We build disc tool magazines for machining centres. We need a tilting tool pocket that stores one BT40 toolholder horizontally and tips mouth-down at the change station, where a changer arm swaps the tool.

1. Volume: 30,000 a year.
2. Holder: MAS 403, 7:24 taper, 44.45 mm at the gauge line, 65.4 mm long. The flange starts 2 mm ahead of the gauge line and must not touch the pocket.
3. Pull stud: MAS P40T-1, knob 15 mm, neck 10 mm, 45° shoulder with its outer edge 28 mm behind the holder's small end. That edge may lie 0.5 mm either way.
4. Tools weigh up to 8 kg, with the centre of mass up to 60 mm ahead of the gauge line.
5. The tool stays seated through a smooth 90° swing in 0.5 s. There is no air or power at the pocket.
6. The arm pulls with at most 350 N and pushes with at most 250 N. Nobody should have to set these forces.
7. The tool keeps its orientation within 1° either way. Its drive slot is 16.1 mm wide, with its floor 22.6 mm from the axis. It lies 25° above horizontal, on the right looking into the mouth.
8. The pocket swings on our 8 f7 pin, 106 mm behind the gauge line and 62 mm above the tool axis, between bracket cheeks 33 mm apart that rise up and back.
9. Our steel track and vertically moving fork take a 27 mm roller with at least 24 mm of tread, centred 66 mm behind the gauge line and 99.5 mm above the axis. They cannot be greased.
10. Two adjustable stop screws hold the raised pocket from below, 122 mm behind the gauge line, 15 mm either side of the middle and 10 to 16 mm above the axis. A 4 mm finger locates it from behind, 40 mm up, its tip 3 mm behind the gauge line. Both come in once it is up and withdraw before it tips.
11. Size: at most 155 mm long, 70 mm wide and 160 mm high. Mass: at most 0.5 kg.
12. Coolant mist, 0 to 50 °C.
13. Worn gripping parts can be changed from behind with hand tools.

## Design

## What the tool does to the pocket

I measure from the gauge line on the tool axis. Three cases set the loads.

- **Storage.** The tool's centre lies 106 + 60 = 166 mm ahead of the pivot, and the roller 40 mm ahead. The track carries 80 × 166 / 40 = 332 N.
- **Swing.** A smooth 90° in 0.5 s peaks near 4.9 rad/s. Weight plus swing cannot exceed 78 + 8 × 4.9² × 0.166 = 110 N along the taper. The grip must beat that with no help from the machine. Weight and speed don't peak together: at the worst point, about 64° down, they come to 78 × sin 64° + 8 × 4.5² × 0.166 = 97 N. But there the overhanging weight also pushes the holder out along the taper's slope, with 78 × cos 64° × (1 + 2 × 60 / 65.4) × 7 / 48 = 14 N before friction, and braking at 13 rad/s² adds 8 × 13 × 0.166 × (1 + 2 × 60 / 65.4) × 7 / 48 = 7 N. That makes 118 N; a friction of 0.06 in the taper brings it back to 110 N, so I keep the 110 N.
- **Tool change.** Mouth down, the arm's pull acts 62 mm from the pivot, and the fork holds the roller 37.5 mm away on the other side. I design the greased grip to let go below 320 N, so, with the tool's weight added for safety, the roller sees at most (320 + 80) × 62 / 37.5 = 660 N. This sizes the arm, the roller pin and the pivot.

Roller and pivot are √(40² + 37.5²) = 54.8 mm apart, so the fork travels about 78 mm.

## Main choices

| Question | Chosen | Alternative | Why it loses |
|---|---|---|---|
| Body | Glass-filled polyamide | Aluminium of the same shape | About 230 g of polyamide becomes 230 × 2.7 / 1.36 = 457 g. The pocket then weighs about 600 g against 500 g allowed |
| Grip | Four sprung balls | Moulded snap fingers | They stay bent for as long as a tool is stored. The plastic creeps, and the pull has little to lose above the 110 N needed |
| Loading the balls | From behind, in closed tracks | Through the side walls, behind threaded plugs | 120,000 plugs a year to set, and a force that can be set wrongly |
| Mould parting | Along the upright middle plane | Across the tool axis | Pivot bore, side recesses and brace windows would all be undercuts |

## A taper bore without a thick wall

The bore narrows much faster than the barrel outside it. Filled solid, the wall would grow from about 6 mm at the mouth to nearly 10 mm at 52 mm depth, and it would sink and distort the taper. So the barrel is a 3 mm cone, and twelve lands inside carry the wide end of the holder. They are 2.8 mm wide at the mouth and 3.9 mm at their inner end. Behind them the bore is a full cone.

Ring ribs and lengthwise ribs stiffen the barrel outside. The key stands 9 mm forward, so it reaches 7 mm into the drive slot. Draft takes it from 15.8 mm wide to 15.5 mm. Its inner face starts at radius 25.2 mm, clear of the slot's floor.

## Holding on, and letting go, with springs alone

Four 10 mm balls sit in radial tracks at 45° to the upright. The stud's shoulder lifts each by 0.8 mm from rest. The spring has 1.3 mm wire, is 9.6 mm outside, and has six active coils and 7.3 N/mm. It is 19.8 mm long free and 15.7 mm fitted, so it presses 7.3 × (4.1 + 0.8) = 35.8 N. On a 45° shoulder, four balls give 143 N of pull.

- Shoulder 0.5 mm too deep: 4 × 7.3 × 4.4 = 128 N.
- Shoulder 0.5 mm short: the ball rides on the knob's edge, and the pull is about 125 N.

Both exceed 110 N. To release, friction µ acts at the shoulder and in the track. The force peaks as the balls reach the knob's edge, where the springs press 4 × 7.3 × 5.0 = 146 N in all. With k = (1 + µ)/(1 − µ), it is 146k/(1 − µk): about 203 N at µ = 0.1 and 313 N at 0.2.

The tracks are moulded into a stud ring and closed by a retainer. Their length fixes the spring force, so nothing is set. A 35° lip keeps each ball from falling into the empty bore. The pull of a seated tool presses the ring forward against the body, so of the grip's forces the screws carry only the push of insertion.

## The arm, its roller and the pivot

The fork's cheeks are 5.7 mm thick at the pin. Even as a point load, 660 N on an 8 mm pin gives 660 × 34.3 / 4 / 50.3 = 113 MPa, and 330 / (8 × 5.7) = 7 MPa in each cheek. The heads have 11.5 mm radius and the roller 13.5 mm, so track and fork meet only the roller.

At the pivot the loads add: 660 + 400 = 1,060 N. A bronze bush, 12 mm outside and 32 mm long, carries it at about 5 MPa. The column round it is cored from both sides, with spokes to the boss. The brace windows end on a 2.5 mm middle web. Behind the fork the arm narrows to 28 mm to pass between the bracket's cheeks.

## Meeting the machine's stops

Two hollow lugs on the retainer reach 128.5 mm back, over the stop screws. The 9.8 mm gap between them lets a key reach the upper retainer screw. At the mouth, a tab has a cross groove 5 mm wide and 2.7 mm deep for the finger.

## Pieces and how they are made

| Piece | Material | Process | What that asks |
|---|---|---|---|
| Body | PA6-GF30 | Injection moulding; slides for taper, box and fork; pin holes then reamed in line | Cored sections, draft, recesses open to the sides |
| Stud ring | PA6-GF30 | Injection moulding along the axis | Tracks open to the rear |
| Retainer | PA6-GF30 | Injection moulding along the axis | Hollow lugs, counterbores along the pull |
| Roller | Acetal | Turned from rod | Tread and bore in one chucking |
| Roller pin | Stainless 303 | Turned from bright bar | Bar diameter kept |
| Pivot bush | Phosphor bronze | Turned, knurled, reamed, then moulded in | Through bore that mould pins can close |
| Spring | Stainless 304 | Coiled | Closed ends |

At 30,000 a year, moulds for the three polyamide pieces make sense. I buy the balls, two M5 × 25 screws, two M5 threaded inserts and two 8 mm DIN 471 circlips.

## Building it from behind

1. Mould the body round the bush and heat-set the inserts.
2. Slide in the stud ring; its spigot centres it on the passage behind the taper.
3. Press a greased ball with its spring into each track.
4. Fit the retainer, its pegs in the ring, and tighten the screws to 0.5 N m with thread lock. That clamps with roughly 500 N each.
5. Hold the roller in the fork, slide the pin through and fit the circlips.

## Check against the brief

| Need | Verdict |
|---|---|
| 1 Volume | Met by the choice of processes; not costed |
| 2 Holder | Met as drawn, with 2 mm between flange and mouth. The moulded taper is to be tested: 0.1 mm on diameter moves the holder 0.34 mm |
| 3 Stud and its spread | Met by calculation on a true taper, at least 125 N of pull with springs of nominal force. A taper 0.1 mm off adds 0.34 mm to the spread, which is the limit of the balls' reach: to be tested |
| 4, 5 Heaviest tool, swing | On a true taper 125 N against 110 N by calculation. Springs 12% weak would use that up (110 / 125 = 0.88), so their drawing must limit the load. On one 0.1 mm off, the springs are 5.65 mm in but only 0.66 of their force acts along the axis, so the pull can fall to 4 × 7.3 × 5.65 × 0.66 = 109 N. That holds the tool only with friction's help, so it isn't met there: the mould must be corrected, or the whole taper bore reamed, to keep the taper well within 0.1 mm, and the hold then tested |
| 6 Arm forces | Pull about 203 to 313 N, but over 350 N in a dry pocket: not met there. Push estimated at 130 to 180 N, and lifting the heaviest tool takes another 80 N: up to 260 N against 250 N, so not met at the top of that range. Both to be tested. No setting: met |
| 7 Orientation | Met, about 0.4° either way |
| 8 Pivot | Met at the boss, 32 mm between 33 mm cheeks; clearance to the rest of the bracket through the 90° is to be tested |
| 9 Roller | Size met, 27 mm with 26.2 mm of tread. Dry wear, and flat spots from the standing 332 N, are to be tested |
| 10 Stops and finger | Positions met; strength of the lugs to be tested |
| 11 Size and mass | Met: 137.5 × 62 × 145 mm, about 0.38 kg |
| 12 Environment | Not shown: coolant and heat swell polyamide. The taper's size when soaked, and at 0 and 50 °C, is to be tested |
| 13 Service | Met: two screws free the whole grip |

These weak spots stay open. Even on a true taper the grip barely beats the 110 N, and a falling 8 kg tool can injure someone. Stronger springs would also raise the release force, so swings with the heaviest tool in the worst moulded tapers, oiled, must prove the hold before any pocket ships. Release force depends on grease, and a dry pocket can exceed the arm's limit: µ of about 0.22 already takes the full 350 N. Poor grease can also keep the arm from seating the heaviest tool, because lifting it leaves only 250 − 80 = 170 N for the push. Softer springs could drop the tool, so the balls must be kept greased; a test in coolant mist has to set how often, ahead of the first delivery. Either the stud ring and the retainer, which takes the balls' thrust on insertion, get a slicker material, such as a PTFE-filled grade, that keeps a dry pocket within 350 N of pull and 170 N of push, or the buyer must agree to regular greasing, which I have yet to ask. Because nothing can be set, a weak spring must be replaced. The stop screws act only 16 mm behind the pivot, so a force that lifts the roller comes back on the lug walls, about 2.3 mm thick there, 40 / 16 = 2.5 times over. The buyer has to name the largest such force before the lugs and the retainer's screws can be sized. I estimate 34 MPa of tension at the body's worst corner under 660 N; that too needs a test, at the (350 + 80) × 62 / 37.5 = 711 N that the arm can cause in a dry pocket.

design.py (build123d, millimetres) builds the pieces and their assembly, and ends with product, the parts list, where each made piece names the folder of its shop programs. Its other words: bodies: what moves as one, the first standing still; joins: how the copies of a body hold; joints: a tree, each at 0 in the pose drawn; holds_by: the pair that keeps a setting, or hand, or load; flexible: thin and springy; springs: their two ends; order: each copy with the way it comes from, and how far; show: about six seconds of the product at work; stands: false if it is held, hung or bolted down; mounted: what a wall, door or bench holds; prop: only held or worked on; hosted: borne by the machine named in part_of; part_of: the larger machine; carries: the load of its use; yearly: how many are made in a year; spec: the ratings, loads, sizes and flows of such a product.

FILE: design.py
"""BT40 tilting tool pocket for the disc magazine of a machining centre."""
from functools import cache
from math import copysign, cos, radians, sin, sqrt, tan

from build123d import *


DRAFT, FINE_DRAFT = 1, 0.6

# Body: origin in the middle of the mouth, x along the tool's axis, parting plane y = 0
LENGTH, EDGE_R, WALL, WEB_Y = 117, 1, 3, 1.25  # walls and the middle web
GAUGE_D, TAPER, TAPER_L = 44.45, 7 / 24, 67  # BT40 taper (MAS 403) with its gauge line in the mouth
LANDS, LAND_W, LAND_L = 12, 2.8, 52  # raised lands carry the wide end of the taper
KEY_W, KEY_L, KEY_INNER_R, KEY_ANGLE = 15.8, 9, 25.2, 25  # for a BT40 drive slot, 16.1 wide with its floor at radius 22.6
BARREL_R, CONE_R = 30, (28, 24)  # over the ribs; the wall between them at the mouth and at the box
FLANGE_T, RINGS, RING_X, RING_PITCH, RING_T = 5, 3, 15.5, 14, 3
RIB_PITCH, RIB_T, RIB_SINK, RIDGE_Z = 14, 3.5, 0.2, 26.4
TAB_W, TAB_Z, GROOVE_Z, GROOVE_W, GROOVE_DEPTH = 21, 47.5, 40, 5, 2.7
BOX_X, BOX_W, BOX_H, BOX_R, CHIN_Z, CHIN_ANGLE = 57, 60, 62, 10, -12.5, 26
RIM, RIM_T, FLARE_Z, FLARE_R = 1, 3, (30, 38), 18
ROOM_W, ROOM_H, ROOM_Z, ROOM_R, ROOM_CHAMFER = 54, 55, 0.5, 6, 1
COLUMN_Y, PANEL_Y, FOOT_R = 14, 12, 4
BRACE_X, BRACE_ANGLE, BRACE_T = 23.5, 38.5, 3.2
STRUT, STRUT_ANGLE, STRUT_T = (62, 43.5), -38, 2.6
BAND_X, BAND_T, BAND_FOOT_X, BAND_KNEE = 84.7, 5.3, 69.5, (48.5, 26)
WINDOW_Z, WINDOW_BEND, WINDOW_KNEE = 25.7, (54.5, 44), (50.5, 20)  # the bend is (x, radius)
PIVOT, BOSS_D, BOSS_Y, SPOKE_T = (106, 62), 19.5, 16, 2.6
CELLS_ROUND_BOSS = [(86, 77), (86, 55), (92.5, 48.5), (95, 51), (95, 46.5, 1.5), (115, 46.5), (115, 77)]
CELL_Z, CELLS = 31.5, [(86.5, 5.5, 14, 2.7), (95, 9.5, 12, 2.5), (107.5, 8, 12, 2)]  # x, width, height, radius; they end on the middle web
# One more cell, open to the far side only, takes a lump 16 thick out of the column's foot
FAR_CELL_Y, FAR_CELL = -9.5, [(62, 30.7, 0.8), (84.3, 30.7, 2), (84.3, 45, 3), (87.3, 48.8, 1.2), (85.2, 50.8, 1.2), (82, 46.5, 10)]
ARM_Y, ARM_Z, ARM_TOP_Z, ARM_ANGLE, CHEEK_X = 20, 76, 83, 29, 100
ARM_UNDERSIDE = [(71.5, 91), (75.5, 84, 4), (80, 81.5, 6), (83, ARM_Z, 4)]
AXLE, AXLE_HOLE, HEAD_R, HEAD_BLEND = (66, 99.5), 8.03, 11.5, 3.5
FORK_X, FORK_Y, FORK_R = 82, 14.1, 2
SLOT_X, SLOT_Y, SLOT_R, SLOT_SKIN = 93, 9.7, 4, 1.8
GUSSET_R, RAMP_X = 6, 90.7  # gussets blend the cheeks into the brace, and between them the fork's floor runs down to it
SEAT_X, SCREW_Z, SCREW_BOSS_D = 82.5, 20, 11.2  # seat of the stud ring
AXIS_Z = BOX_H / 2 + RIM

# Roller, pin and bush
ROLLER_D, ROLLER_BORE, ROLLER_EDGE = 27, 8.2, 0.8
ROLLER_L = 2 * FORK_Y - 0.4
PIN_D, PIN_L, PIN_CHAMFER = 8, 46, 0.4  # bright bar, h9: it slides into the cheeks by hand
CLIP_GROOVE_D, CLIP_GROOVE_W, CLIP_T = 7.6, 0.9, 0.8  # DIN 471 for 8 mm
CLIP_Y, CLIP_ANGLE = ARM_Y + 0.7, 207
BUSH_D, BUSH_BORE, BUSH_L, BUSH_EDGE = 12, 8, 2 * BOSS_Y, 0.3  # 8 H7 for the magazine's pivot pin
KNURL_L, GREASE_D, GREASE_L = 16, 9, 5  # a knurled band keys the bush in the nylon, and a groove in its bore holds grease
PIVOT_PIN_D = 7.98  # 8 f7: the journal of that pin, which stays with the machine

# Detent for a BT40 pull stud (MAS P40T-1: knob 15, neck 10, 45 degree shoulder 93.4 behind the gauge line)
BALL_D, BALL_ANGLES = 10, (45, 135, 225, 315)
BALL_X, BALL_R = 89.8, 10.1  # at rest; a seated stud lifts each ball 0.8, and is still drawn in if it lies 0.8 further in or out
KNOB_BORE, SPIGOT_D, SPIGOT_L, LEAD_D = 15.7, 24.2, 5, 22  # the spigot centres the ring on the taper; its cone leads the knob into the bore
TRACK_W, TRACK_END, TRACK_SINK, LIP_ANGLE = 10.2, 29, 3, 35  # a ball's centre lies TRACK_SINK under the retainer's face
STUD_RING_W, STUD_RING_T, STUD_RING_WALL, HUB_D = 51.6, BALL_X + TRACK_SINK - SEAT_X, 2.4, 23.5
BALL_STROKE = (KNOB_BORE + BALL_D) / 2 - BALL_R  # until a knob that rubs along the bore has passed
SPRING_D, SPRING_WIRE, SPRING_COILS, SPRING_FREE = 9.6, 1.3, 6, 19.8
SPRING_R = BALL_R + (sqrt((BALL_D + SPRING_WIRE) ** 2 - (SPRING_D - SPRING_WIRE) ** 2) - SPRING_WIRE) / 2  # the ball nests in the end coil
SPRING_L = TRACK_END - SPRING_R

# Retainer
RETAINER_X, SCREW_X, RETAINER_BACK_X, LUG_X = SEAT_X + STUD_RING_T, 100.5, 106.5, 128.5
RETAINER_W, RETAINER_H, RETAINER_T, RETAINER_FLOOR, RETAINER_WALL, KNOB_ROOM = 52, 53.2, RETAINER_BACK_X - RETAINER_X, 3.8, 2.4, 16
LUG_W, LUG_Z, LUG_L, LUG_R, LUG_GAP, LUG_WALL = 50.5, 13, LUG_X - RETAINER_X, 5.5, 9.8, 2.5
SCREW_D, SCREW_L, SCREW_HOLE, COUNTERBORE = 5, 25, 5.5, 9.5
RELIEF_D, RELIEF_L = 7.5, 4.5  # cores the screws' bosses from the front
INSERT_D, INSERT_L = 6, 8  # its hole's size
SCREWS = [(0, -SCREW_Z), (0, SCREW_Z)]
PEG_D, PEG_L, PEGS = 5.5, 3, [(-SCREW_Z, 0), (SCREW_Z, 0)]  # they locate the retainer in the ring's other two holes


def slope(degrees):
    return tan(radians(degrees))


def arm_top(x):
    return x, ARM_TOP_Z + (LENGTH - x) * slope(ARM_ANGLE)


def brace_top(x):
    return x, RIDGE_Z + (x - BRACE_X) * slope(BRACE_ANGLE)


def outline(*corners, mirrored=False):
    """A face from corners (x, y) or (x, y, radius)."""
    with BuildSketch() as face:
        with BuildLine():
            Polyline(*[corner[:2] for corner in corners], close=True)
        make_face()
        for x, y, radius in (corner for corner in corners if len(corner) == 3):
            fillet(face.vertices().sort_by_distance((x, y, 0))[0], radius)
        if mirrored:
            mirror(about=Plane.YZ)
    return face.sketch


def drafted(sketch, plane, depth, angle=DRAFT):
    """Each face of a sketch, extruded from a plane and narrowing by the draft angle."""
    prisms = [Solid.extrude(face, (0, 0, depth)) for face in sketch.faces()]
    return [plane * prism.draft(prism.faces().sort_by(Axis.Z)[1:-1], Plane.XY, copysign(angle, depth)) for prism in prisms]


def sideways(side, start, end):
    """A side outline, drafted between two distances from the parting plane, on the near side."""
    return drafted(side, Plane.XZ.offset(start), end - start)


def trimmed(section, side):
    """The near half of a section seen from behind, trimmed to a drafted side outline."""
    with BuildPart() as part:
        extrude(Plane.YZ * section, LENGTH + 1, dir=(1, 0, 0))
        add(sideways(side, 0, AXIS_Z), mode=Mode.INTERSECT)
    return part.part


def barrel_section(r=BARREL_R):
    """Centred just beyond the parting plane, so that the near half has draft up to its seam."""
    with BuildSketch() as section, Locations((BARREL_R * slope(FINE_DRAFT), 0)):
        Circle(r)
    return section.sketch


def barrel():
    """Conical wall with a mouth flange and ring ribs, crossed by lengthwise ribs that lie a little lower."""
    end, gain, lower = BOX_X + RING_PITCH, BARREL_R * slope(DRAFT), barrel_section(BARREL_R - RIB_SINK)
    with BuildSketch() as rings:
        Rectangle(2 * (FLANGE_T + gain), LENGTH)
        with Locations([(RING_X + i * RING_PITCH, 0) for i in range(RINGS)]):
            Rectangle(RING_T + 2 * gain, LENGTH)
    with BuildSketch() as ribs, GridLocations(0, RIB_PITCH, 1, 3):
        Rectangle(2 * end, RIB_T + 2 * gain)
    with BuildPart() as part:
        with BuildSketch(Plane.YZ):
            add(lower)
            Rectangle(2 * WEB_Y, LENGTH, mode=Mode.INTERSECT)
        extrude(amount=end)
        revolve(outline((0, 0), (end, 0), (end, CONE_R[1]), (BOX_X, CONE_R[1]), (0, CONE_R[0])).face(), Axis.X)
        split(bisect_by=Plane.XZ)
        add([trimmed(barrel_section(), rings.sketch), trimmed(lower, ribs.sketch)])
    return part.part


def tab():
    """The grooved tab that stands on the mouth."""
    thickness = FLANGE_T + BARREL_R * slope(DRAFT)
    with BuildSketch() as side:
        with Locations((-1, CONE_R[1])):
            Rectangle(thickness + 1, TAB_Z - CONE_R[1], align=Align.MIN)
        with Locations((thickness, GROOVE_Z)):
            RectangleRounded(2 * GROOVE_DEPTH, GROOVE_W, EDGE_R / 2, mode=Mode.SUBTRACT)
    with BuildPart() as part:
        add(sideways(side.sketch, 0, TAB_W / 2))
        split(bisect_by=Plane.YZ)
        edges = part.faces().sort_by(Axis.Y)[0].edges()
        fillet([edges.sort_by(Axis.X)[0], edges.sort_by(Axis.Z)[-1]], EDGE_R)
    return part.part


def key():
    """Stands forward from the mouth, and keeps the holder from turning."""
    with BuildSketch() as section:
        add(barrel_section())
        with PolarLocations(KEY_INNER_R, 1, 180 - KEY_ANGLE):
            Rectangle(BARREL_R, KEY_W, align=(Align.MIN, Align.CENTER), mode=Mode.INTERSECT)
    with BuildPart() as part:
        add(drafted(section.sketch, Plane.YZ, -KEY_L))
        fillet(part.edges().group_by(Axis.X)[0], 1.5 * EDGE_R)
    return part.part


def box():
    """Rear box with the column's cored panel, the flared rim and the pivot boss."""
    y, z, low, high, lean = BOX_W / 2, BOX_H / 2, -AXIS_Z - 1, ARM_Z + 1, slope(DRAFT)
    shell = outline((0, -z), (y, y * lean - z, BOX_R), (y, z - y * lean, BOX_R), (PANEL_Y, z - PANEL_Y * lean, FOOT_R), (PANEL_Y, high + 1), (0, high + 1), mirrored=True)
    shell_side = outline((BOX_X, CHIN_Z, FOOT_R), (BOX_X + (CHIN_Z - low) * slope(CHIN_ANGLE), low), (LENGTH - 1, low), (LENGTH - 1, high),
                         (BAND_X + 3, high), (BAND_X + 3, PIVOT[1]), (BOX_X, z + 1.5 * FOOT_R))
    rim = outline((0, -AXIS_Z), (y + RIM, y * lean - AXIS_Z, BOX_R + RIM), (y + RIM, FLARE_Z[0], BOX_R + RIM), (COLUMN_Y, FLARE_Z[1], FLARE_R),
                  (COLUMN_Y, high + 1), (0, high + 1), mirrored=True)
    rim_side = outline((LENGTH - RIM_T, low), (LENGTH, low), (LENGTH, high), (LENGTH - RIM_T, high))
    with BuildSketch() as between_spokes:
        add(outline(*CELLS_ROUND_BOSS))
        with Locations(PIVOT):
            Circle(BOSS_D / 2 - 0.5, mode=Mode.SUBTRACT)
            with PolarLocations(0, 5, start_angle=90, angular_range=225):
                Rectangle(2 * BOSS_D, SPOKE_T, align=(Align.MIN, Align.CENTER), mode=Mode.SUBTRACT)
    with BuildSketch() as cells:
        for x, width, height, radius in CELLS:
            with Locations((x, CELL_Z)):
                RectangleRounded(width, height, radius, align=Align.MIN)
    with BuildSketch() as boss, Locations(PIVOT):
        Circle(BOSS_D / 2 + BOSS_Y * lean)
    with BuildPart() as part:
        add(trimmed(shell, shell_side))
        fillet(part.faces().sort_by(Axis.Y)[0].edges().sort_by(Axis.X)[0], 1.5 * EDGE_R)
        add([*sideways(between_spokes.sketch, BOSS_Y, 0), *sideways(cells.sketch, BOSS_Y, WEB_Y)], mode=Mode.SUBTRACT)
        add(trimmed(rim, rim_side))
        add(sideways(boss.sketch, 0, BOSS_Y))
    return part.part


def brace():
    """The ridge on the barrel, the brace, and the curved band that flares into the box's roof."""
    back, roof, sole = BAND_X + BAND_T, BOX_H / 2 - 0.5, RIB_PITCH + RIB_T
    side = outline((2, sole), (BOX_X + 2, sole), (BOX_X + 2, roof - 1), (BAND_FOOT_X, roof - 1), (back, *BAND_KNEE), (back, ARM_Z + WALL),
                   (FORK_X, ARM_Z + WALL), (*brace_top(FORK_X), GUSSET_R), brace_top(BRACE_X), (2, RIDGE_Z))
    with BuildPart() as part:
        with BuildSketch(Plane.YZ.offset(BOX_X + 3)):
            with Locations((0, roof - 2)):
                Rectangle(2 * (COLUMN_Y + FOOT_R) - 1, FOOT_R + 2, align=(Align.CENTER, Align.MIN))
            with Locations([(way * (COLUMN_Y + FOOT_R), roof + FOOT_R) for way in (-1, 1)]):
                Circle(FOOT_R, mode=Mode.SUBTRACT)
        extrude(amount=BOX_W)
        Box(2 * LENGTH, 2 * COLUMN_Y, 2 * LENGTH)
        add(sideways(side, 0, AXIS_Z), mode=Mode.INTERSECT)
    return part.part


def windows():
    """Two windows under the brace, down to the middle web, with the strut between them."""
    drop = BRACE_T / cos(radians(BRACE_ANGLE))
    tip = BRACE_X + (WINDOW_Z + drop - RIDGE_Z) / slope(BRACE_ANGLE)
    with BuildSketch() as side:
        add(outline((tip, WINDOW_Z), (WINDOW_BEND[0], WINDOW_Z, WINDOW_BEND[1]), (BAND_X, *WINDOW_KNEE), (BAND_X, brace_top(BAND_X)[1] - drop)))
        with Locations(STRUT):
            Rectangle(BOX_W, STRUT_T, rotation=STRUT_ANGLE, mode=Mode.SUBTRACT)
    return sideways(side.sketch, COLUMN_Y + FOOT_R, WEB_Y)


def arm():
    """Leaning arm with the round heads of the fork, narrowed to the column at its root."""
    with BuildSketch() as side:
        add(outline((LENGTH, ARM_Z), (*arm_top(LENGTH), 2 * EDGE_R), arm_top(AXLE[0] + HEAD_R / 2), AXLE, *ARM_UNDERSIDE))
        with Locations(AXLE):
            Circle(HEAD_R)
        fillet([side.vertices().sort_by_distance((*near, 0))[0] for near in (arm_top(AXLE[0] + HEAD_R), ARM_UNDERSIDE[0])], HEAD_BLEND)
    step = outline((CHEEK_X, ARM_Z - 1), (LENGTH + 1, ARM_Z - 1), (LENGTH + 1, AXLE[1]), (CHEEK_X, AXLE[1]))
    with BuildPart() as part:
        add(drafted(side.sketch, Plane.XZ, ARM_Y))
        add(sideways(step, ARM_Y, COLUMN_Y), mode=Mode.SUBTRACT)
        corner = (CHEEK_X, -(ARM_Y + COLUMN_Y) / 2, arm_top(CHEEK_X)[1])
        fillet(part.edges().sort_by_distance(corner)[0], 2.5 * EDGE_R)
        fillet(part.faces().sort_by(Axis.Y)[0].edges(), EDGE_R)
    return part.part


def bore_r(x):
    """Radius of the taper, and of the pull stud's passage behind it."""
    return (GAUGE_D - TAPER * min(x, TAPER_L)) / 2 - max(x - TAPER_L, 0) * slope(DRAFT)


@cache
def taper_room():
    """The taper bore, relieved between its lands, and the passage for the pull stud."""
    front, back = (r - WALL for r in CONE_R)
    under_ridge = outline((0, 0), (COLUMN_Y - WALL / 2 - 1, 0), (COLUMN_Y - WALL / 2 - 1, WINDOW_Z - 2, 1.5), (0, WINDOW_Z - 2), mirrored=True)
    with BuildSketch() as lands, PolarLocations(back, LANDS, start_angle=180 / LANDS):
        Rectangle(2 * BARREL_R / 3, LAND_W + 2 * LAND_L * slope(FINE_DRAFT))
    with BuildPart() as room:
        revolve(outline((0, 0), (LAND_L, 0), (LAND_L, back + 0.3), (0, front)).face(), Axis.X)
        add(drafted(under_ridge, Plane.YZ, LAND_L, FINE_DRAFT))
        add(drafted(lands.sketch, Plane.YZ.offset(LAND_L), -LAND_L, FINE_DRAFT), mode=Mode.SUBTRACT)
        revolve(outline((0, 0), (SEAT_X, 0), *[(x, bore_r(x)) for x in (SEAT_X, TAPER_L, 1)], (0, bore_r(0) + 0.7)).face(), Axis.X)
    return room.part


@cache
def box_room():
    """The inside of the box, round the sleeve, its ribs and two screw bosses."""
    front, deepest, gain = BOX_X + WALL, LAND_L + WALL, (SEAT_X - LAND_L) * slope(FINE_DRAFT)
    inside = outline((front, CHIN_Z), (front + (CHIN_Z + AXIS_Z) * slope(CHIN_ANGLE), -AXIS_Z), (LENGTH, -AXIS_Z), (LENGTH, AXIS_Z), (front, AXIS_Z))
    with BuildSketch() as opening, Locations((0, ROOM_Z)):
        RectangleRounded(ROOM_W, ROOM_H, ROOM_R)
    with BuildSketch() as in_barrel:
        Circle(CONE_R[1] - WALL + 0.3)
        Rectangle(2 * (COLUMN_Y - WALL), AXIS_Z, align=(Align.CENTER, Align.MIN))
    with BuildSketch() as ribs:
        Rectangle(BOX_W, WALL + gain)
        Rectangle(WALL + gain, AXIS_Z, align=(Align.CENTER, Align.MAX))
        with Locations(SCREWS):
            Circle(SCREW_BOSS_D / 2 + gain)
    with BuildPart() as room:
        extrude(Plane.XZ * inside, BOX_W, both=True)
        add(drafted(in_barrel.sketch, Plane.YZ.offset(TAPER_L), deepest - TAPER_L))
        add(drafted(opening.sketch, Plane.YZ.offset(LENGTH), LAND_L - LENGTH), mode=Mode.INTERSECT)
        add(drafted(ribs.sketch, Plane.YZ.offset(LAND_L), SEAT_X - LAND_L, FINE_DRAFT), mode=Mode.SUBTRACT)
        revolve(outline((LAND_L, 0), (SEAT_X, 0), *[(x, bore_r(x) + WALL) for x in (SEAT_X, TAPER_L, LAND_L)]).face(), Axis.X, mode=Mode.SUBTRACT)
        with Locations(Plane.YZ.offset(SEAT_X)), Locations(SCREWS):
            Cylinder(INSERT_D / 2, INSERT_L + 1, align=(Align.CENTER, Align.CENTER, Align.MAX))
            Cone(INSERT_D / 2, INSERT_D / 2 + 0.5, 1, align=(Align.CENTER, Align.CENTER, Align.MAX))
            Cone(SCREW_D / 2 - 0.2, SCREW_HOLE / 2 + 0.1, SEAT_X - deepest - 0.5, align=(Align.CENTER, Align.CENTER, Align.MAX))
        add(drafted(offset(opening.sketch, ROOM_CHAMFER, mode=Mode.PRIVATE), Plane.YZ.offset(LENGTH), -2 * ROOM_CHAMFER, 45))
    return room.part


@cache
def fork_room():
    """The gap of the fork, wide for the roller and narrow behind it, and the rounded pockets that core the cheeks and the arm's root."""
    front, lean, drop = AXLE[0] - HEAD_R - 2, slope(FINE_DRAFT), WALL / cos(radians(ARM_ANGLE))

    def side(x):
        return FORK_Y + (FORK_X - x) * lean

    cheek, back, skin, start, sole = CHEEK_X - WALL, LENGTH - WALL - 1, SLOT_Y + SLOT_SKIN, FORK_X - 2 * FORK_R, brace_top(FORK_X)[1]
    floor = Plane((LENGTH, 0, ARM_Z + WALL + 0.3), z_dir=(-lean, 0, 1))
    with BuildPart() as pockets:  # either side of the middle web, and in the cheeks
        with BuildSketch(Plane.XY.offset(ARM_Z)):
            add(outline((start, WEB_Y - 0.3), (back, WEB_Y), (back, SLOT_Y - 0.6), (start, SLOT_Y - 0.2)))
            add(outline((start, skin), (cheek, skin + 0.2), (cheek, side(cheek)), (start, side(start))))
        extrude(amount=4 * HEAD_R)
        split(bisect_by=Plane((LENGTH, 0, ARM_TOP_Z - drop), z_dir=(-slope(ARM_ANGLE), 0, -1)))
        split(bisect_by=floor)
        fillet(pockets.edges().filter_by_position(Axis.X, FORK_X, LENGTH), EDGE_R)
    with BuildPart() as ramp:  # between the gussets
        section = outline((0, sole), (SLOT_Y - 0.5, sole, FORK_R), (SLOT_Y - 0.5, ARM_TOP_Z), (0, ARM_TOP_Z), mirrored=True)
        add(drafted(section, Plane.YZ.offset(front), RAMP_X - front, FINE_DRAFT))
        split(bisect_by=Plane((RAMP_X, 0, ARM_Z + WALL), z_dir=(-slope(BRACE_ANGLE), 0, 1)))
    with BuildPart() as room:
        with BuildSketch(Plane.XY.offset(ARM_Z)):
            add(outline((front, 0), (SLOT_X, 0), (SLOT_X, SLOT_Y, SLOT_R), (FORK_X, SLOT_Y + (SLOT_X - FORK_X) * lean), (FORK_X, FORK_Y, FORK_R), (front, side(front))))
        extrude(amount=4 * HEAD_R)
        split(bisect_by=floor)
        add(pockets.part)
        mirror(about=Plane.XZ)
        add(ramp.part)
    return room.part


def far_cell():
    return drafted(outline(*FAR_CELL), Plane.XZ.offset(-BOX_W / 2), BOX_W / 2 - FAR_CELL_Y, FINE_DRAFT)[0]


def body_blank():
    """The body as moulded round its bush, with the holes for the roller's pin cored small."""
    with BuildSketch() as cored, Locations(AXLE):
        Circle(AXLE_HOLE / 2 - 0.15)
    with BuildPart() as body:
        add([barrel(), tab(), box(), brace(), arm()])
        add([*windows(), *drafted(cored.sketch, Plane.XZ.offset(ARM_Y), -ARM_Y, FINE_DRAFT)], mode=Mode.SUBTRACT)
        mirror(about=Plane.XZ)
        add(key())
        add([taper_room(), box_room(), fork_room(), far_cell()], mode=Mode.SUBTRACT)
        with Locations(Plane.XZ), Locations(PIVOT):
            Hole(BUSH_D / 2)
    return body.part


def make_body():
    with BuildPart() as body:
        add(body_blank())
        with Locations(Plane.XZ), Locations(AXLE):
            Hole(AXLE_HOLE / 2)
    return body.part


def track_plan():
    """Half of the channel for a greased ball and its spring; it narrows to a lip, which keeps the ball out of the empty bore."""
    tip, half = BALL_R - BALL_D / 2 / sin(radians(LIP_ANGLE)), TRACK_W / 2
    start = tip + half / 2 / slope(LIP_ANGLE)
    return outline((start, 0), (start, half / 2), (tip + half / slope(LIP_ANGLE), half), (TRACK_END, half), (TRACK_END, 0)).face()


def make_retainer():
    """Ribbed plate that closes the stud ring's tracks and carries the two hollow lugs."""
    y, top, gap, wall = LUG_W / 2, ROOM_Z + RETAINER_H / 2, LUG_GAP / 2, RETAINER_WALL
    lugs = outline((0, LUG_Z), (y, LUG_Z, 2.5), (y, top, LUG_R), (gap, top, 1.5), (gap, SCREW_Z - gap, gap - 0.1), (0, SCREW_Z - gap), mirrored=True)
    inner, outer, low, high = gap + LUG_WALL, y - LUG_WALL, LUG_Z + LUG_WALL, top - LUG_WALL
    hollows = outline((inner, low, 1), (outer, low, 1), (outer, high, LUG_R - LUG_WALL), (inner, high, 1), mirrored=True)
    with BuildSketch() as plate, Locations((0, ROOM_Z)):
        RectangleRounded(RETAINER_W, RETAINER_H, ROOM_R)
    with BuildSketch() as bays:  # collar and ribs
        offset(plate.sketch, -wall)
        split(bisect_by=Plane.XZ.offset(0.2 - LUG_Z))
        Circle(KNOB_ROOM / 2 + wall, mode=Mode.SUBTRACT)
        Rectangle(RETAINER_W, wall, mode=Mode.SUBTRACT)
        with Locations(SCREWS[0]):
            Circle(COUNTERBORE / 2 + wall, mode=Mode.SUBTRACT)
        offset(amount=-1, kind=Kind.INTERSECTION)
        offset(amount=1)
    with BuildPart() as retainer:
        add([*drafted(plate.sketch, Plane.XY, RETAINER_T, FINE_DRAFT), *drafted(lugs, Plane.XY, LUG_L, FINE_DRAFT)])
        add(drafted(bays.sketch, Plane.XY.offset(RETAINER_T), RETAINER_FLOOR - RETAINER_T), mode=Mode.SUBTRACT)
        add(drafted(hollows, Plane.XY.offset(LUG_L), RETAINER_FLOOR - LUG_L, FINE_DRAFT), mode=Mode.SUBTRACT)
        fillet(retainer.edges().filter_by_position(Axis.Z, RETAINER_FLOOR - 0.1, RETAINER_FLOOR + 0.1), 0.65)
        with BuildSketch(Plane.XY.offset(RETAINER_T)), Locations(SCREWS):
            Circle(COUNTERBORE / 2)
        extrude(amount=SCREW_X - RETAINER_BACK_X, taper=DRAFT, mode=Mode.SUBTRACT)
        with BuildSketch(Plane.XY.offset(RETAINER_T)):
            Circle(KNOB_ROOM / 2)
        extrude(amount=-RETAINER_T, taper=-FINE_DRAFT, mode=Mode.SUBTRACT)
        with BuildSketch(), Locations(SCREWS):
            Circle(SCREW_HOLE / 2)
        extrude(amount=RETAINER_T, taper=-FINE_DRAFT, mode=Mode.SUBTRACT)
        with BuildSketch(), Locations(SCREWS):
            Circle(RELIEF_D / 2)
        extrude(amount=RELIEF_L, taper=DRAFT, mode=Mode.SUBTRACT)
        with Locations((0, 0, -TRACK_SINK)), PolarLocations(0, len(BALL_ANGLES), BALL_ANGLES[0]):
            add(Solid.revolve(track_plan(), 360, Axis.X), mode=Mode.SUBTRACT)
        with Locations(PEGS):
            Cylinder(PEG_D / 2, PEG_L, align=(Align.CENTER, Align.CENTER, Align.MAX))
        chamfer(retainer.edges().group_by(Axis.Z)[0], EDGE_R / 2)
    return retainer.part


def make_stud_ring():
    """Cage of the detent: a plate with a spigot in front, and behind it a hub, four arms and four bosses; it fits at any quarter turn."""
    wall, spigot = STUD_RING_WALL, SPIGOT_D / 2
    with BuildSketch() as plate:
        RectangleRounded(STUD_RING_W, STUD_RING_W, ROOM_R)
    with BuildSketch() as arms:
        Circle(HUB_D / 2)
        with PolarLocations(0, len(BALL_ANGLES), BALL_ANGLES[0]):
            Rectangle(STUD_RING_W, TRACK_W + 2 * wall, align=(Align.MIN, Align.CENTER))
        add(plate.sketch, mode=Mode.INTERSECT)
    with BuildPart() as track:  # open toward the retainer
        extrude(track_plan(), TRACK_SINK + 1, dir=(0, 0, 1))
        mirror(about=Plane.XZ)
        revolve(track_plan(), Axis.X, -180)
    with BuildPart() as ring:
        add([*drafted(plate.sketch, Plane.XY, wall, FINE_DRAFT), *drafted(arms.sketch, Plane.XY, STUD_RING_T, FINE_DRAFT)])
        with BuildSketch(), Locations(SCREWS + PEGS):
            Circle(SCREW_HOLE / 2 + wall)
        extrude(amount=STUD_RING_T, taper=DRAFT)
        with BuildSketch():
            Circle(KNOB_BORE / 2)
            with Locations(SCREWS + PEGS):
                Circle(SCREW_HOLE / 2)
        extrude(amount=STUD_RING_T, taper=-FINE_DRAFT, mode=Mode.SUBTRACT)
        with BuildSketch(Plane.XZ):
            add(outline((KNOB_BORE / 2, 0), (LEAD_D / 2, -SPIGOT_L), (spigot - 0.5, -SPIGOT_L), (spigot - 0.05, 1 - SPIGOT_L), (spigot, 0)))
        revolve()
        with Locations((0, 0, STUD_RING_T - TRACK_SINK)), PolarLocations(0, len(BALL_ANGLES), BALL_ANGLES[0]):
            add(track.part, mode=Mode.SUBTRACT)
    return ring.part


def make_roller():
    with BuildPart() as roller:
        Cylinder(ROLLER_D / 2, ROLLER_L)
        fillet(roller.edges().filter_by(GeomType.CIRCLE), ROLLER_EDGE)
        Hole(ROLLER_BORE / 2)
    return roller.part


def make_roller_pin():
    with BuildPart() as pin:
        Cylinder(PIN_D / 2, PIN_L)
        chamfer(pin.edges().filter_by(GeomType.CIRCLE), PIN_CHAMFER)
        with BuildSketch(Plane.XZ), Locations([(CLIP_GROOVE_D / 2, way * CLIP_Y) for way in (-1, 1)]):
            Rectangle(1, CLIP_GROOVE_W, align=(Align.MIN, Align.CENTER))
        revolve(mode=Mode.SUBTRACT)
    return pin.part


def make_spring():
    with BuildPart() as spring:
        Cylinder(SPRING_D / 2, SPRING_L, align=(Align.CENTER, Align.CENTER, Align.MIN))
        Hole(SPRING_D / 2 - SPRING_WIRE)
        fillet(spring.edges().filter_by(GeomType.CIRCLE), SPRING_WIRE / 2 - 0.01)
    return spring.part


def make_circlip():
    """DIN 471, 8 x 0.8, with its gap toward +x."""
    with BuildPart() as clip:
        with BuildSketch():
            with Locations((-0.3, 0)):
                Circle(5.2)
            with PolarLocations(5.2, 2, start_angle=-28, angular_range=112):
                Circle(1.4)
                Circle(0.6, mode=Mode.SUBTRACT)
            Circle(CLIP_GROOVE_D / 2, mode=Mode.SUBTRACT)
            Rectangle(PIN_D, 2.2, align=(Align.MIN, Align.CENTER), mode=Mode.SUBTRACT)
        extrude(amount=CLIP_T / 2, both=True)
    return clip.part


def make_pivot_bush():
    with BuildPart() as bush:
        Cylinder(BUSH_D / 2, BUSH_L)
        Hole(BUSH_BORE / 2)
        chamfer(bush.edges().filter_by(GeomType.CIRCLE).sort_by(SortBy.RADIUS)[:2], BUSH_EDGE)
        Cylinder(GREASE_D / 2, GREASE_L, mode=Mode.SUBTRACT)
    return bush.part


def make_pivot_pin():
    with BuildPart() as pin:
        Cylinder(PIVOT_PIN_D / 2, BUSH_L)
    return pin.part


def make_ball():
    with BuildPart() as ball:
        Sphere(BALL_D / 2)
    return ball.part


def make_screw():
    with BuildPart() as screw:
        Cylinder(SCREW_D / 2, SCREW_L, align=(Align.CENTER, Align.CENTER, Align.MAX))
        Cylinder(4.25, SCREW_D, align=(Align.CENTER, Align.CENTER, Align.MIN))
        chamfer(screw.edges().sort_by(Axis.Z)[-1], 0.4)
        with BuildSketch(Plane.XY.offset(SCREW_D)):
            RegularPolygon(2, 6, major_radius=False)
        extrude(amount=-2.75, mode=Mode.SUBTRACT)
    return screw.part


def make_insert():
    with BuildPart() as insert:
        Cylinder(INSERT_D / 2, INSERT_L, align=(Align.CENTER, Align.CENTER, Align.MAX))
        Hole(SCREW_D / 2)
    return insert.part


def along(x, z=0):
    """A place whose z runs along the tool's axis, toward the back."""
    return Plane.YZ.offset(x).location * Pos(0, AXIS_Z + z)


def across(centre, y=0):
    """A place whose z runs across the pocket."""
    return Pos(centre[0], y, AXIS_Z + centre[1]) * Rot(90, 0, 0)


def radial(angle, r):
    """A place in a ball's track, whose z points outward."""
    return along(BALL_X) * Rot(0, 0, angle) * Pos(r, 0) * Rot(0, 90, 0)


if __name__ == "__main__":
    clip, ball, spring, insert, screw = make_circlip(), make_ball(), make_spring(), make_insert(), make_screw()
    assembly = Compound(children=[
        Pos(0, 0, AXIS_Z) * make_body(),  # Body-1
        across(PIVOT) * make_pivot_bush(),  # Pivot bush-1
        across(PIVOT) * make_pivot_pin(),  # Magazine pin-1
        across(AXLE) * make_roller(),  # Roller-1
        across(AXLE) * make_roller_pin(),  # Roller pin-1
        *[across(AXLE, way * CLIP_Y) * Rot(0, 0, CLIP_ANGLE) * clip for way in (-1, 1)],  # Circlip
        along(SEAT_X) * make_stud_ring(),  # Stud ring-1
        *[radial(angle, BALL_R) * ball for angle in BALL_ANGLES],  # Ball
        *[radial(angle, SPRING_R) * spring for angle in BALL_ANGLES],  # Spring
        along(RETAINER_X) * make_retainer(),  # Retainer-1
        *[along(SEAT_X, z) * insert for _, z in SCREWS],  # Insert
        *[along(SCREW_X, z) * screw for _, z in SCREWS],  # Screw, thread lock
    ])

DETENTS = [(n, angle, [0, cos(radians(angle)), sin(radians(angle))]) for n, angle in enumerate(BALL_ANGLES, 1)]
TIP = 90  # from storage to mouth down
TOOL_N, ROLLER_N, RELEASE_N = 80, 660, 320  # an 8 kg tool; the fork's push against the changer arm (330 in the track); that arm's pull
product = {
    "name": "BT40 tool magazine pocket",
    "yearly": 30000,
    "part_of": "disc tool magazine of a machining centre",
    "stands": False,
    "mounted": ["Magazine pin-1"],  # the magazine's bracket holds it, and its track the roller
    "pieces": {
        "Body": {"folder": "body", "material": "PA6-GF30", "finish": "#303238 plastic"},
        "Retainer": {"folder": "retainer", "material": "PA6-GF30", "finish": "#2a2b2f plastic"},
        "Roller": {"folder": "roller", "material": "acetal (POM)", "finish": "#38393d plastic"},
        "Roller pin": {"folder": "roller_pin", "material": "stainless steel 303", "finish": "stainless steel"},
        "Stud ring": {"folder": "stud_ring", "material": "PA6-GF30", "finish": "#2a2b2f plastic"},
        "Spring": {"folder": "spring", "material": "stainless steel 304", "finish": "stainless steel"},  # spring-hard wire
        "Pivot bush": {"folder": "pivot_bush", "material": "phosphor bronze", "finish": "bronze"},
        "Circlip": {"bought": "circlip DIN 471 8 x 0.8", "material": "spring steel", "finish": "blackened steel", "grams": 0.2, "flexible": True},
        "Ball": {"bought": f"BALL {BALL_D}"},
        "Magazine pin": {"bought": "pivot pin 8 f7", "material": "hardened shaft steel", "finish": "blackened steel", "prop": True},
        "Insert": {"bought": f"INSERT M{SCREW_D}x{INSERT_L}"},
        "Screw, thread lock": {"bought": f"ISO4762 M{SCREW_D}x{SCREW_L}", "finish": "zinc steel"},
    },
    "bodies": {
        "magazine": ["Magazine pin-1"],
        "pocket": ["Body-1", "Pivot bush-1", "Roller pin-1", "Stud ring-1", "Retainer-1",
                   *[f"{piece}-{n}" for piece in ("Circlip", "Insert", "Screw, thread lock") for n in (1, 2)],
                   *[f"Spring-{n}" for n, _, _ in DETENTS]],
        "roller": ["Roller-1"],
        **{f"ball {n}": [f"Ball-{n}"] for n, _, _ in DETENTS},
    },
    "joins": [["Body-1", "Pivot bush-1", "overmould"],
              *[[f"Circlip-{n}", "Roller pin-1", "snap"] for n in (1, 2)],
              *[[f"Insert-{n}", "Body-1", "press"] for n in (1, 2)]],  # heat-set, flush with the seat
    "joints": [
        {"name": "tip", "type": "hinge", "on": "magazine", "moves": "pocket", "at": list(across(PIVOT).position), "axis": [0, -1, 0],
         "range": [0, TIP], "hosted": True, "holds_by": "load"},  # the magazine's track and fork hold, move and stop it
        {"name": "roller", "type": "hinge", "on": "pocket", "moves": "roller", "at": list(across(AXLE).position), "axis": [0, 1, 0]},
        *[{"name": f"detent {n}", "type": "slide", "on": "pocket", "moves": f"ball {n}", "at": list(radial(angle, BALL_R).position),
           "axis": out, "range": [0, BALL_STROKE], "holds_by": "load"} for n, angle, out in DETENTS],  # from the lip until the knob has passed
    ],
    "springs": [{"copy": f"Spring-{n}", "from": [f"ball {n}", list(radial(angle, SPRING_R).position)],
                 "to": ["pocket", list(radial(angle, SPRING_R + SPRING_L).position)]} for n, angle, _ in DETENTS],
    "order": [
        {"put": ["Pivot bush-1"]},
        {"put": ["Body-1"], "from": [0, 1, 0], "travel": 50},  # moulded round the bush
        {"put": ["Insert-1", "Insert-2"], "from": [1, 0, 0], "travel": 50},
        {"put": ["Stud ring-1"], "from": [1, 0, 0], "travel": 50},
        *[step for n, _, out in DETENTS for step in (
            {"group": f"detent {n}", "steps": [{"put": [f"Ball-{n}"]}, {"put": [f"Spring-{n}"], "from": out, "travel": 10}]},
            {"put": [f"@detent {n}"], "from": [1, 0, 0], "travel": 40})],
        {"put": ["Retainer-1"], "from": [1, 0, 0], "travel": 35},
        {"put": ["Screw, thread lock-1", "Screw, thread lock-2"], "from": [1, 0, 0], "travel": 60},  # to 0.5 N m: 15 MPa on the nylon
        {"put": ["Roller-1"], "from": [-1, 0, 0], "travel": 35},
        {"put": ["Roller pin-1"], "from": [0, -1, 0], "travel": 55},
        {"put": ["Circlip-1"], "from": [0, -1, 0], "travel": 10},
        {"put": ["Circlip-2"], "from": [0, 1, 0], "travel": 10},
        {"put": ["Magazine pin-1"], "from": [0, 1, 0], "travel": 40},  # on the machine
    ],
    "show": [{"move": {"tip": TIP, "roller": 180}, "seconds": 1.5},
             *[{"move": {f"detent {n}": lift for n, _, _ in DETENTS}, "seconds": 0.6} for lift in (BALL_STROKE, 0, BALL_STROKE, 0)],
             {"move": {"tip": 0, "roller": 0}, "seconds": 1.5}],
    "carries": [{"on": ["Body-1"], "newtons": TOOL_N}],
    "spec": {
        "size": [137.5, 62, 145],
        "grams": 380,
        "mates": [["Body-1", "BT40 spindle", [0, 0, AXIS_Z], [-1, 0, 0]]],  # a spindle's taper without its nose face
        "celsius": [0, 50],
        "loads": [{"on": "Roller-1", "newtons": ROLLER_N, "way": [-1, 0, 0]},
                  {"on": "Stud ring-1", "newtons": RELEASE_N, "way": [-1, 0, 0]}],
    },
}
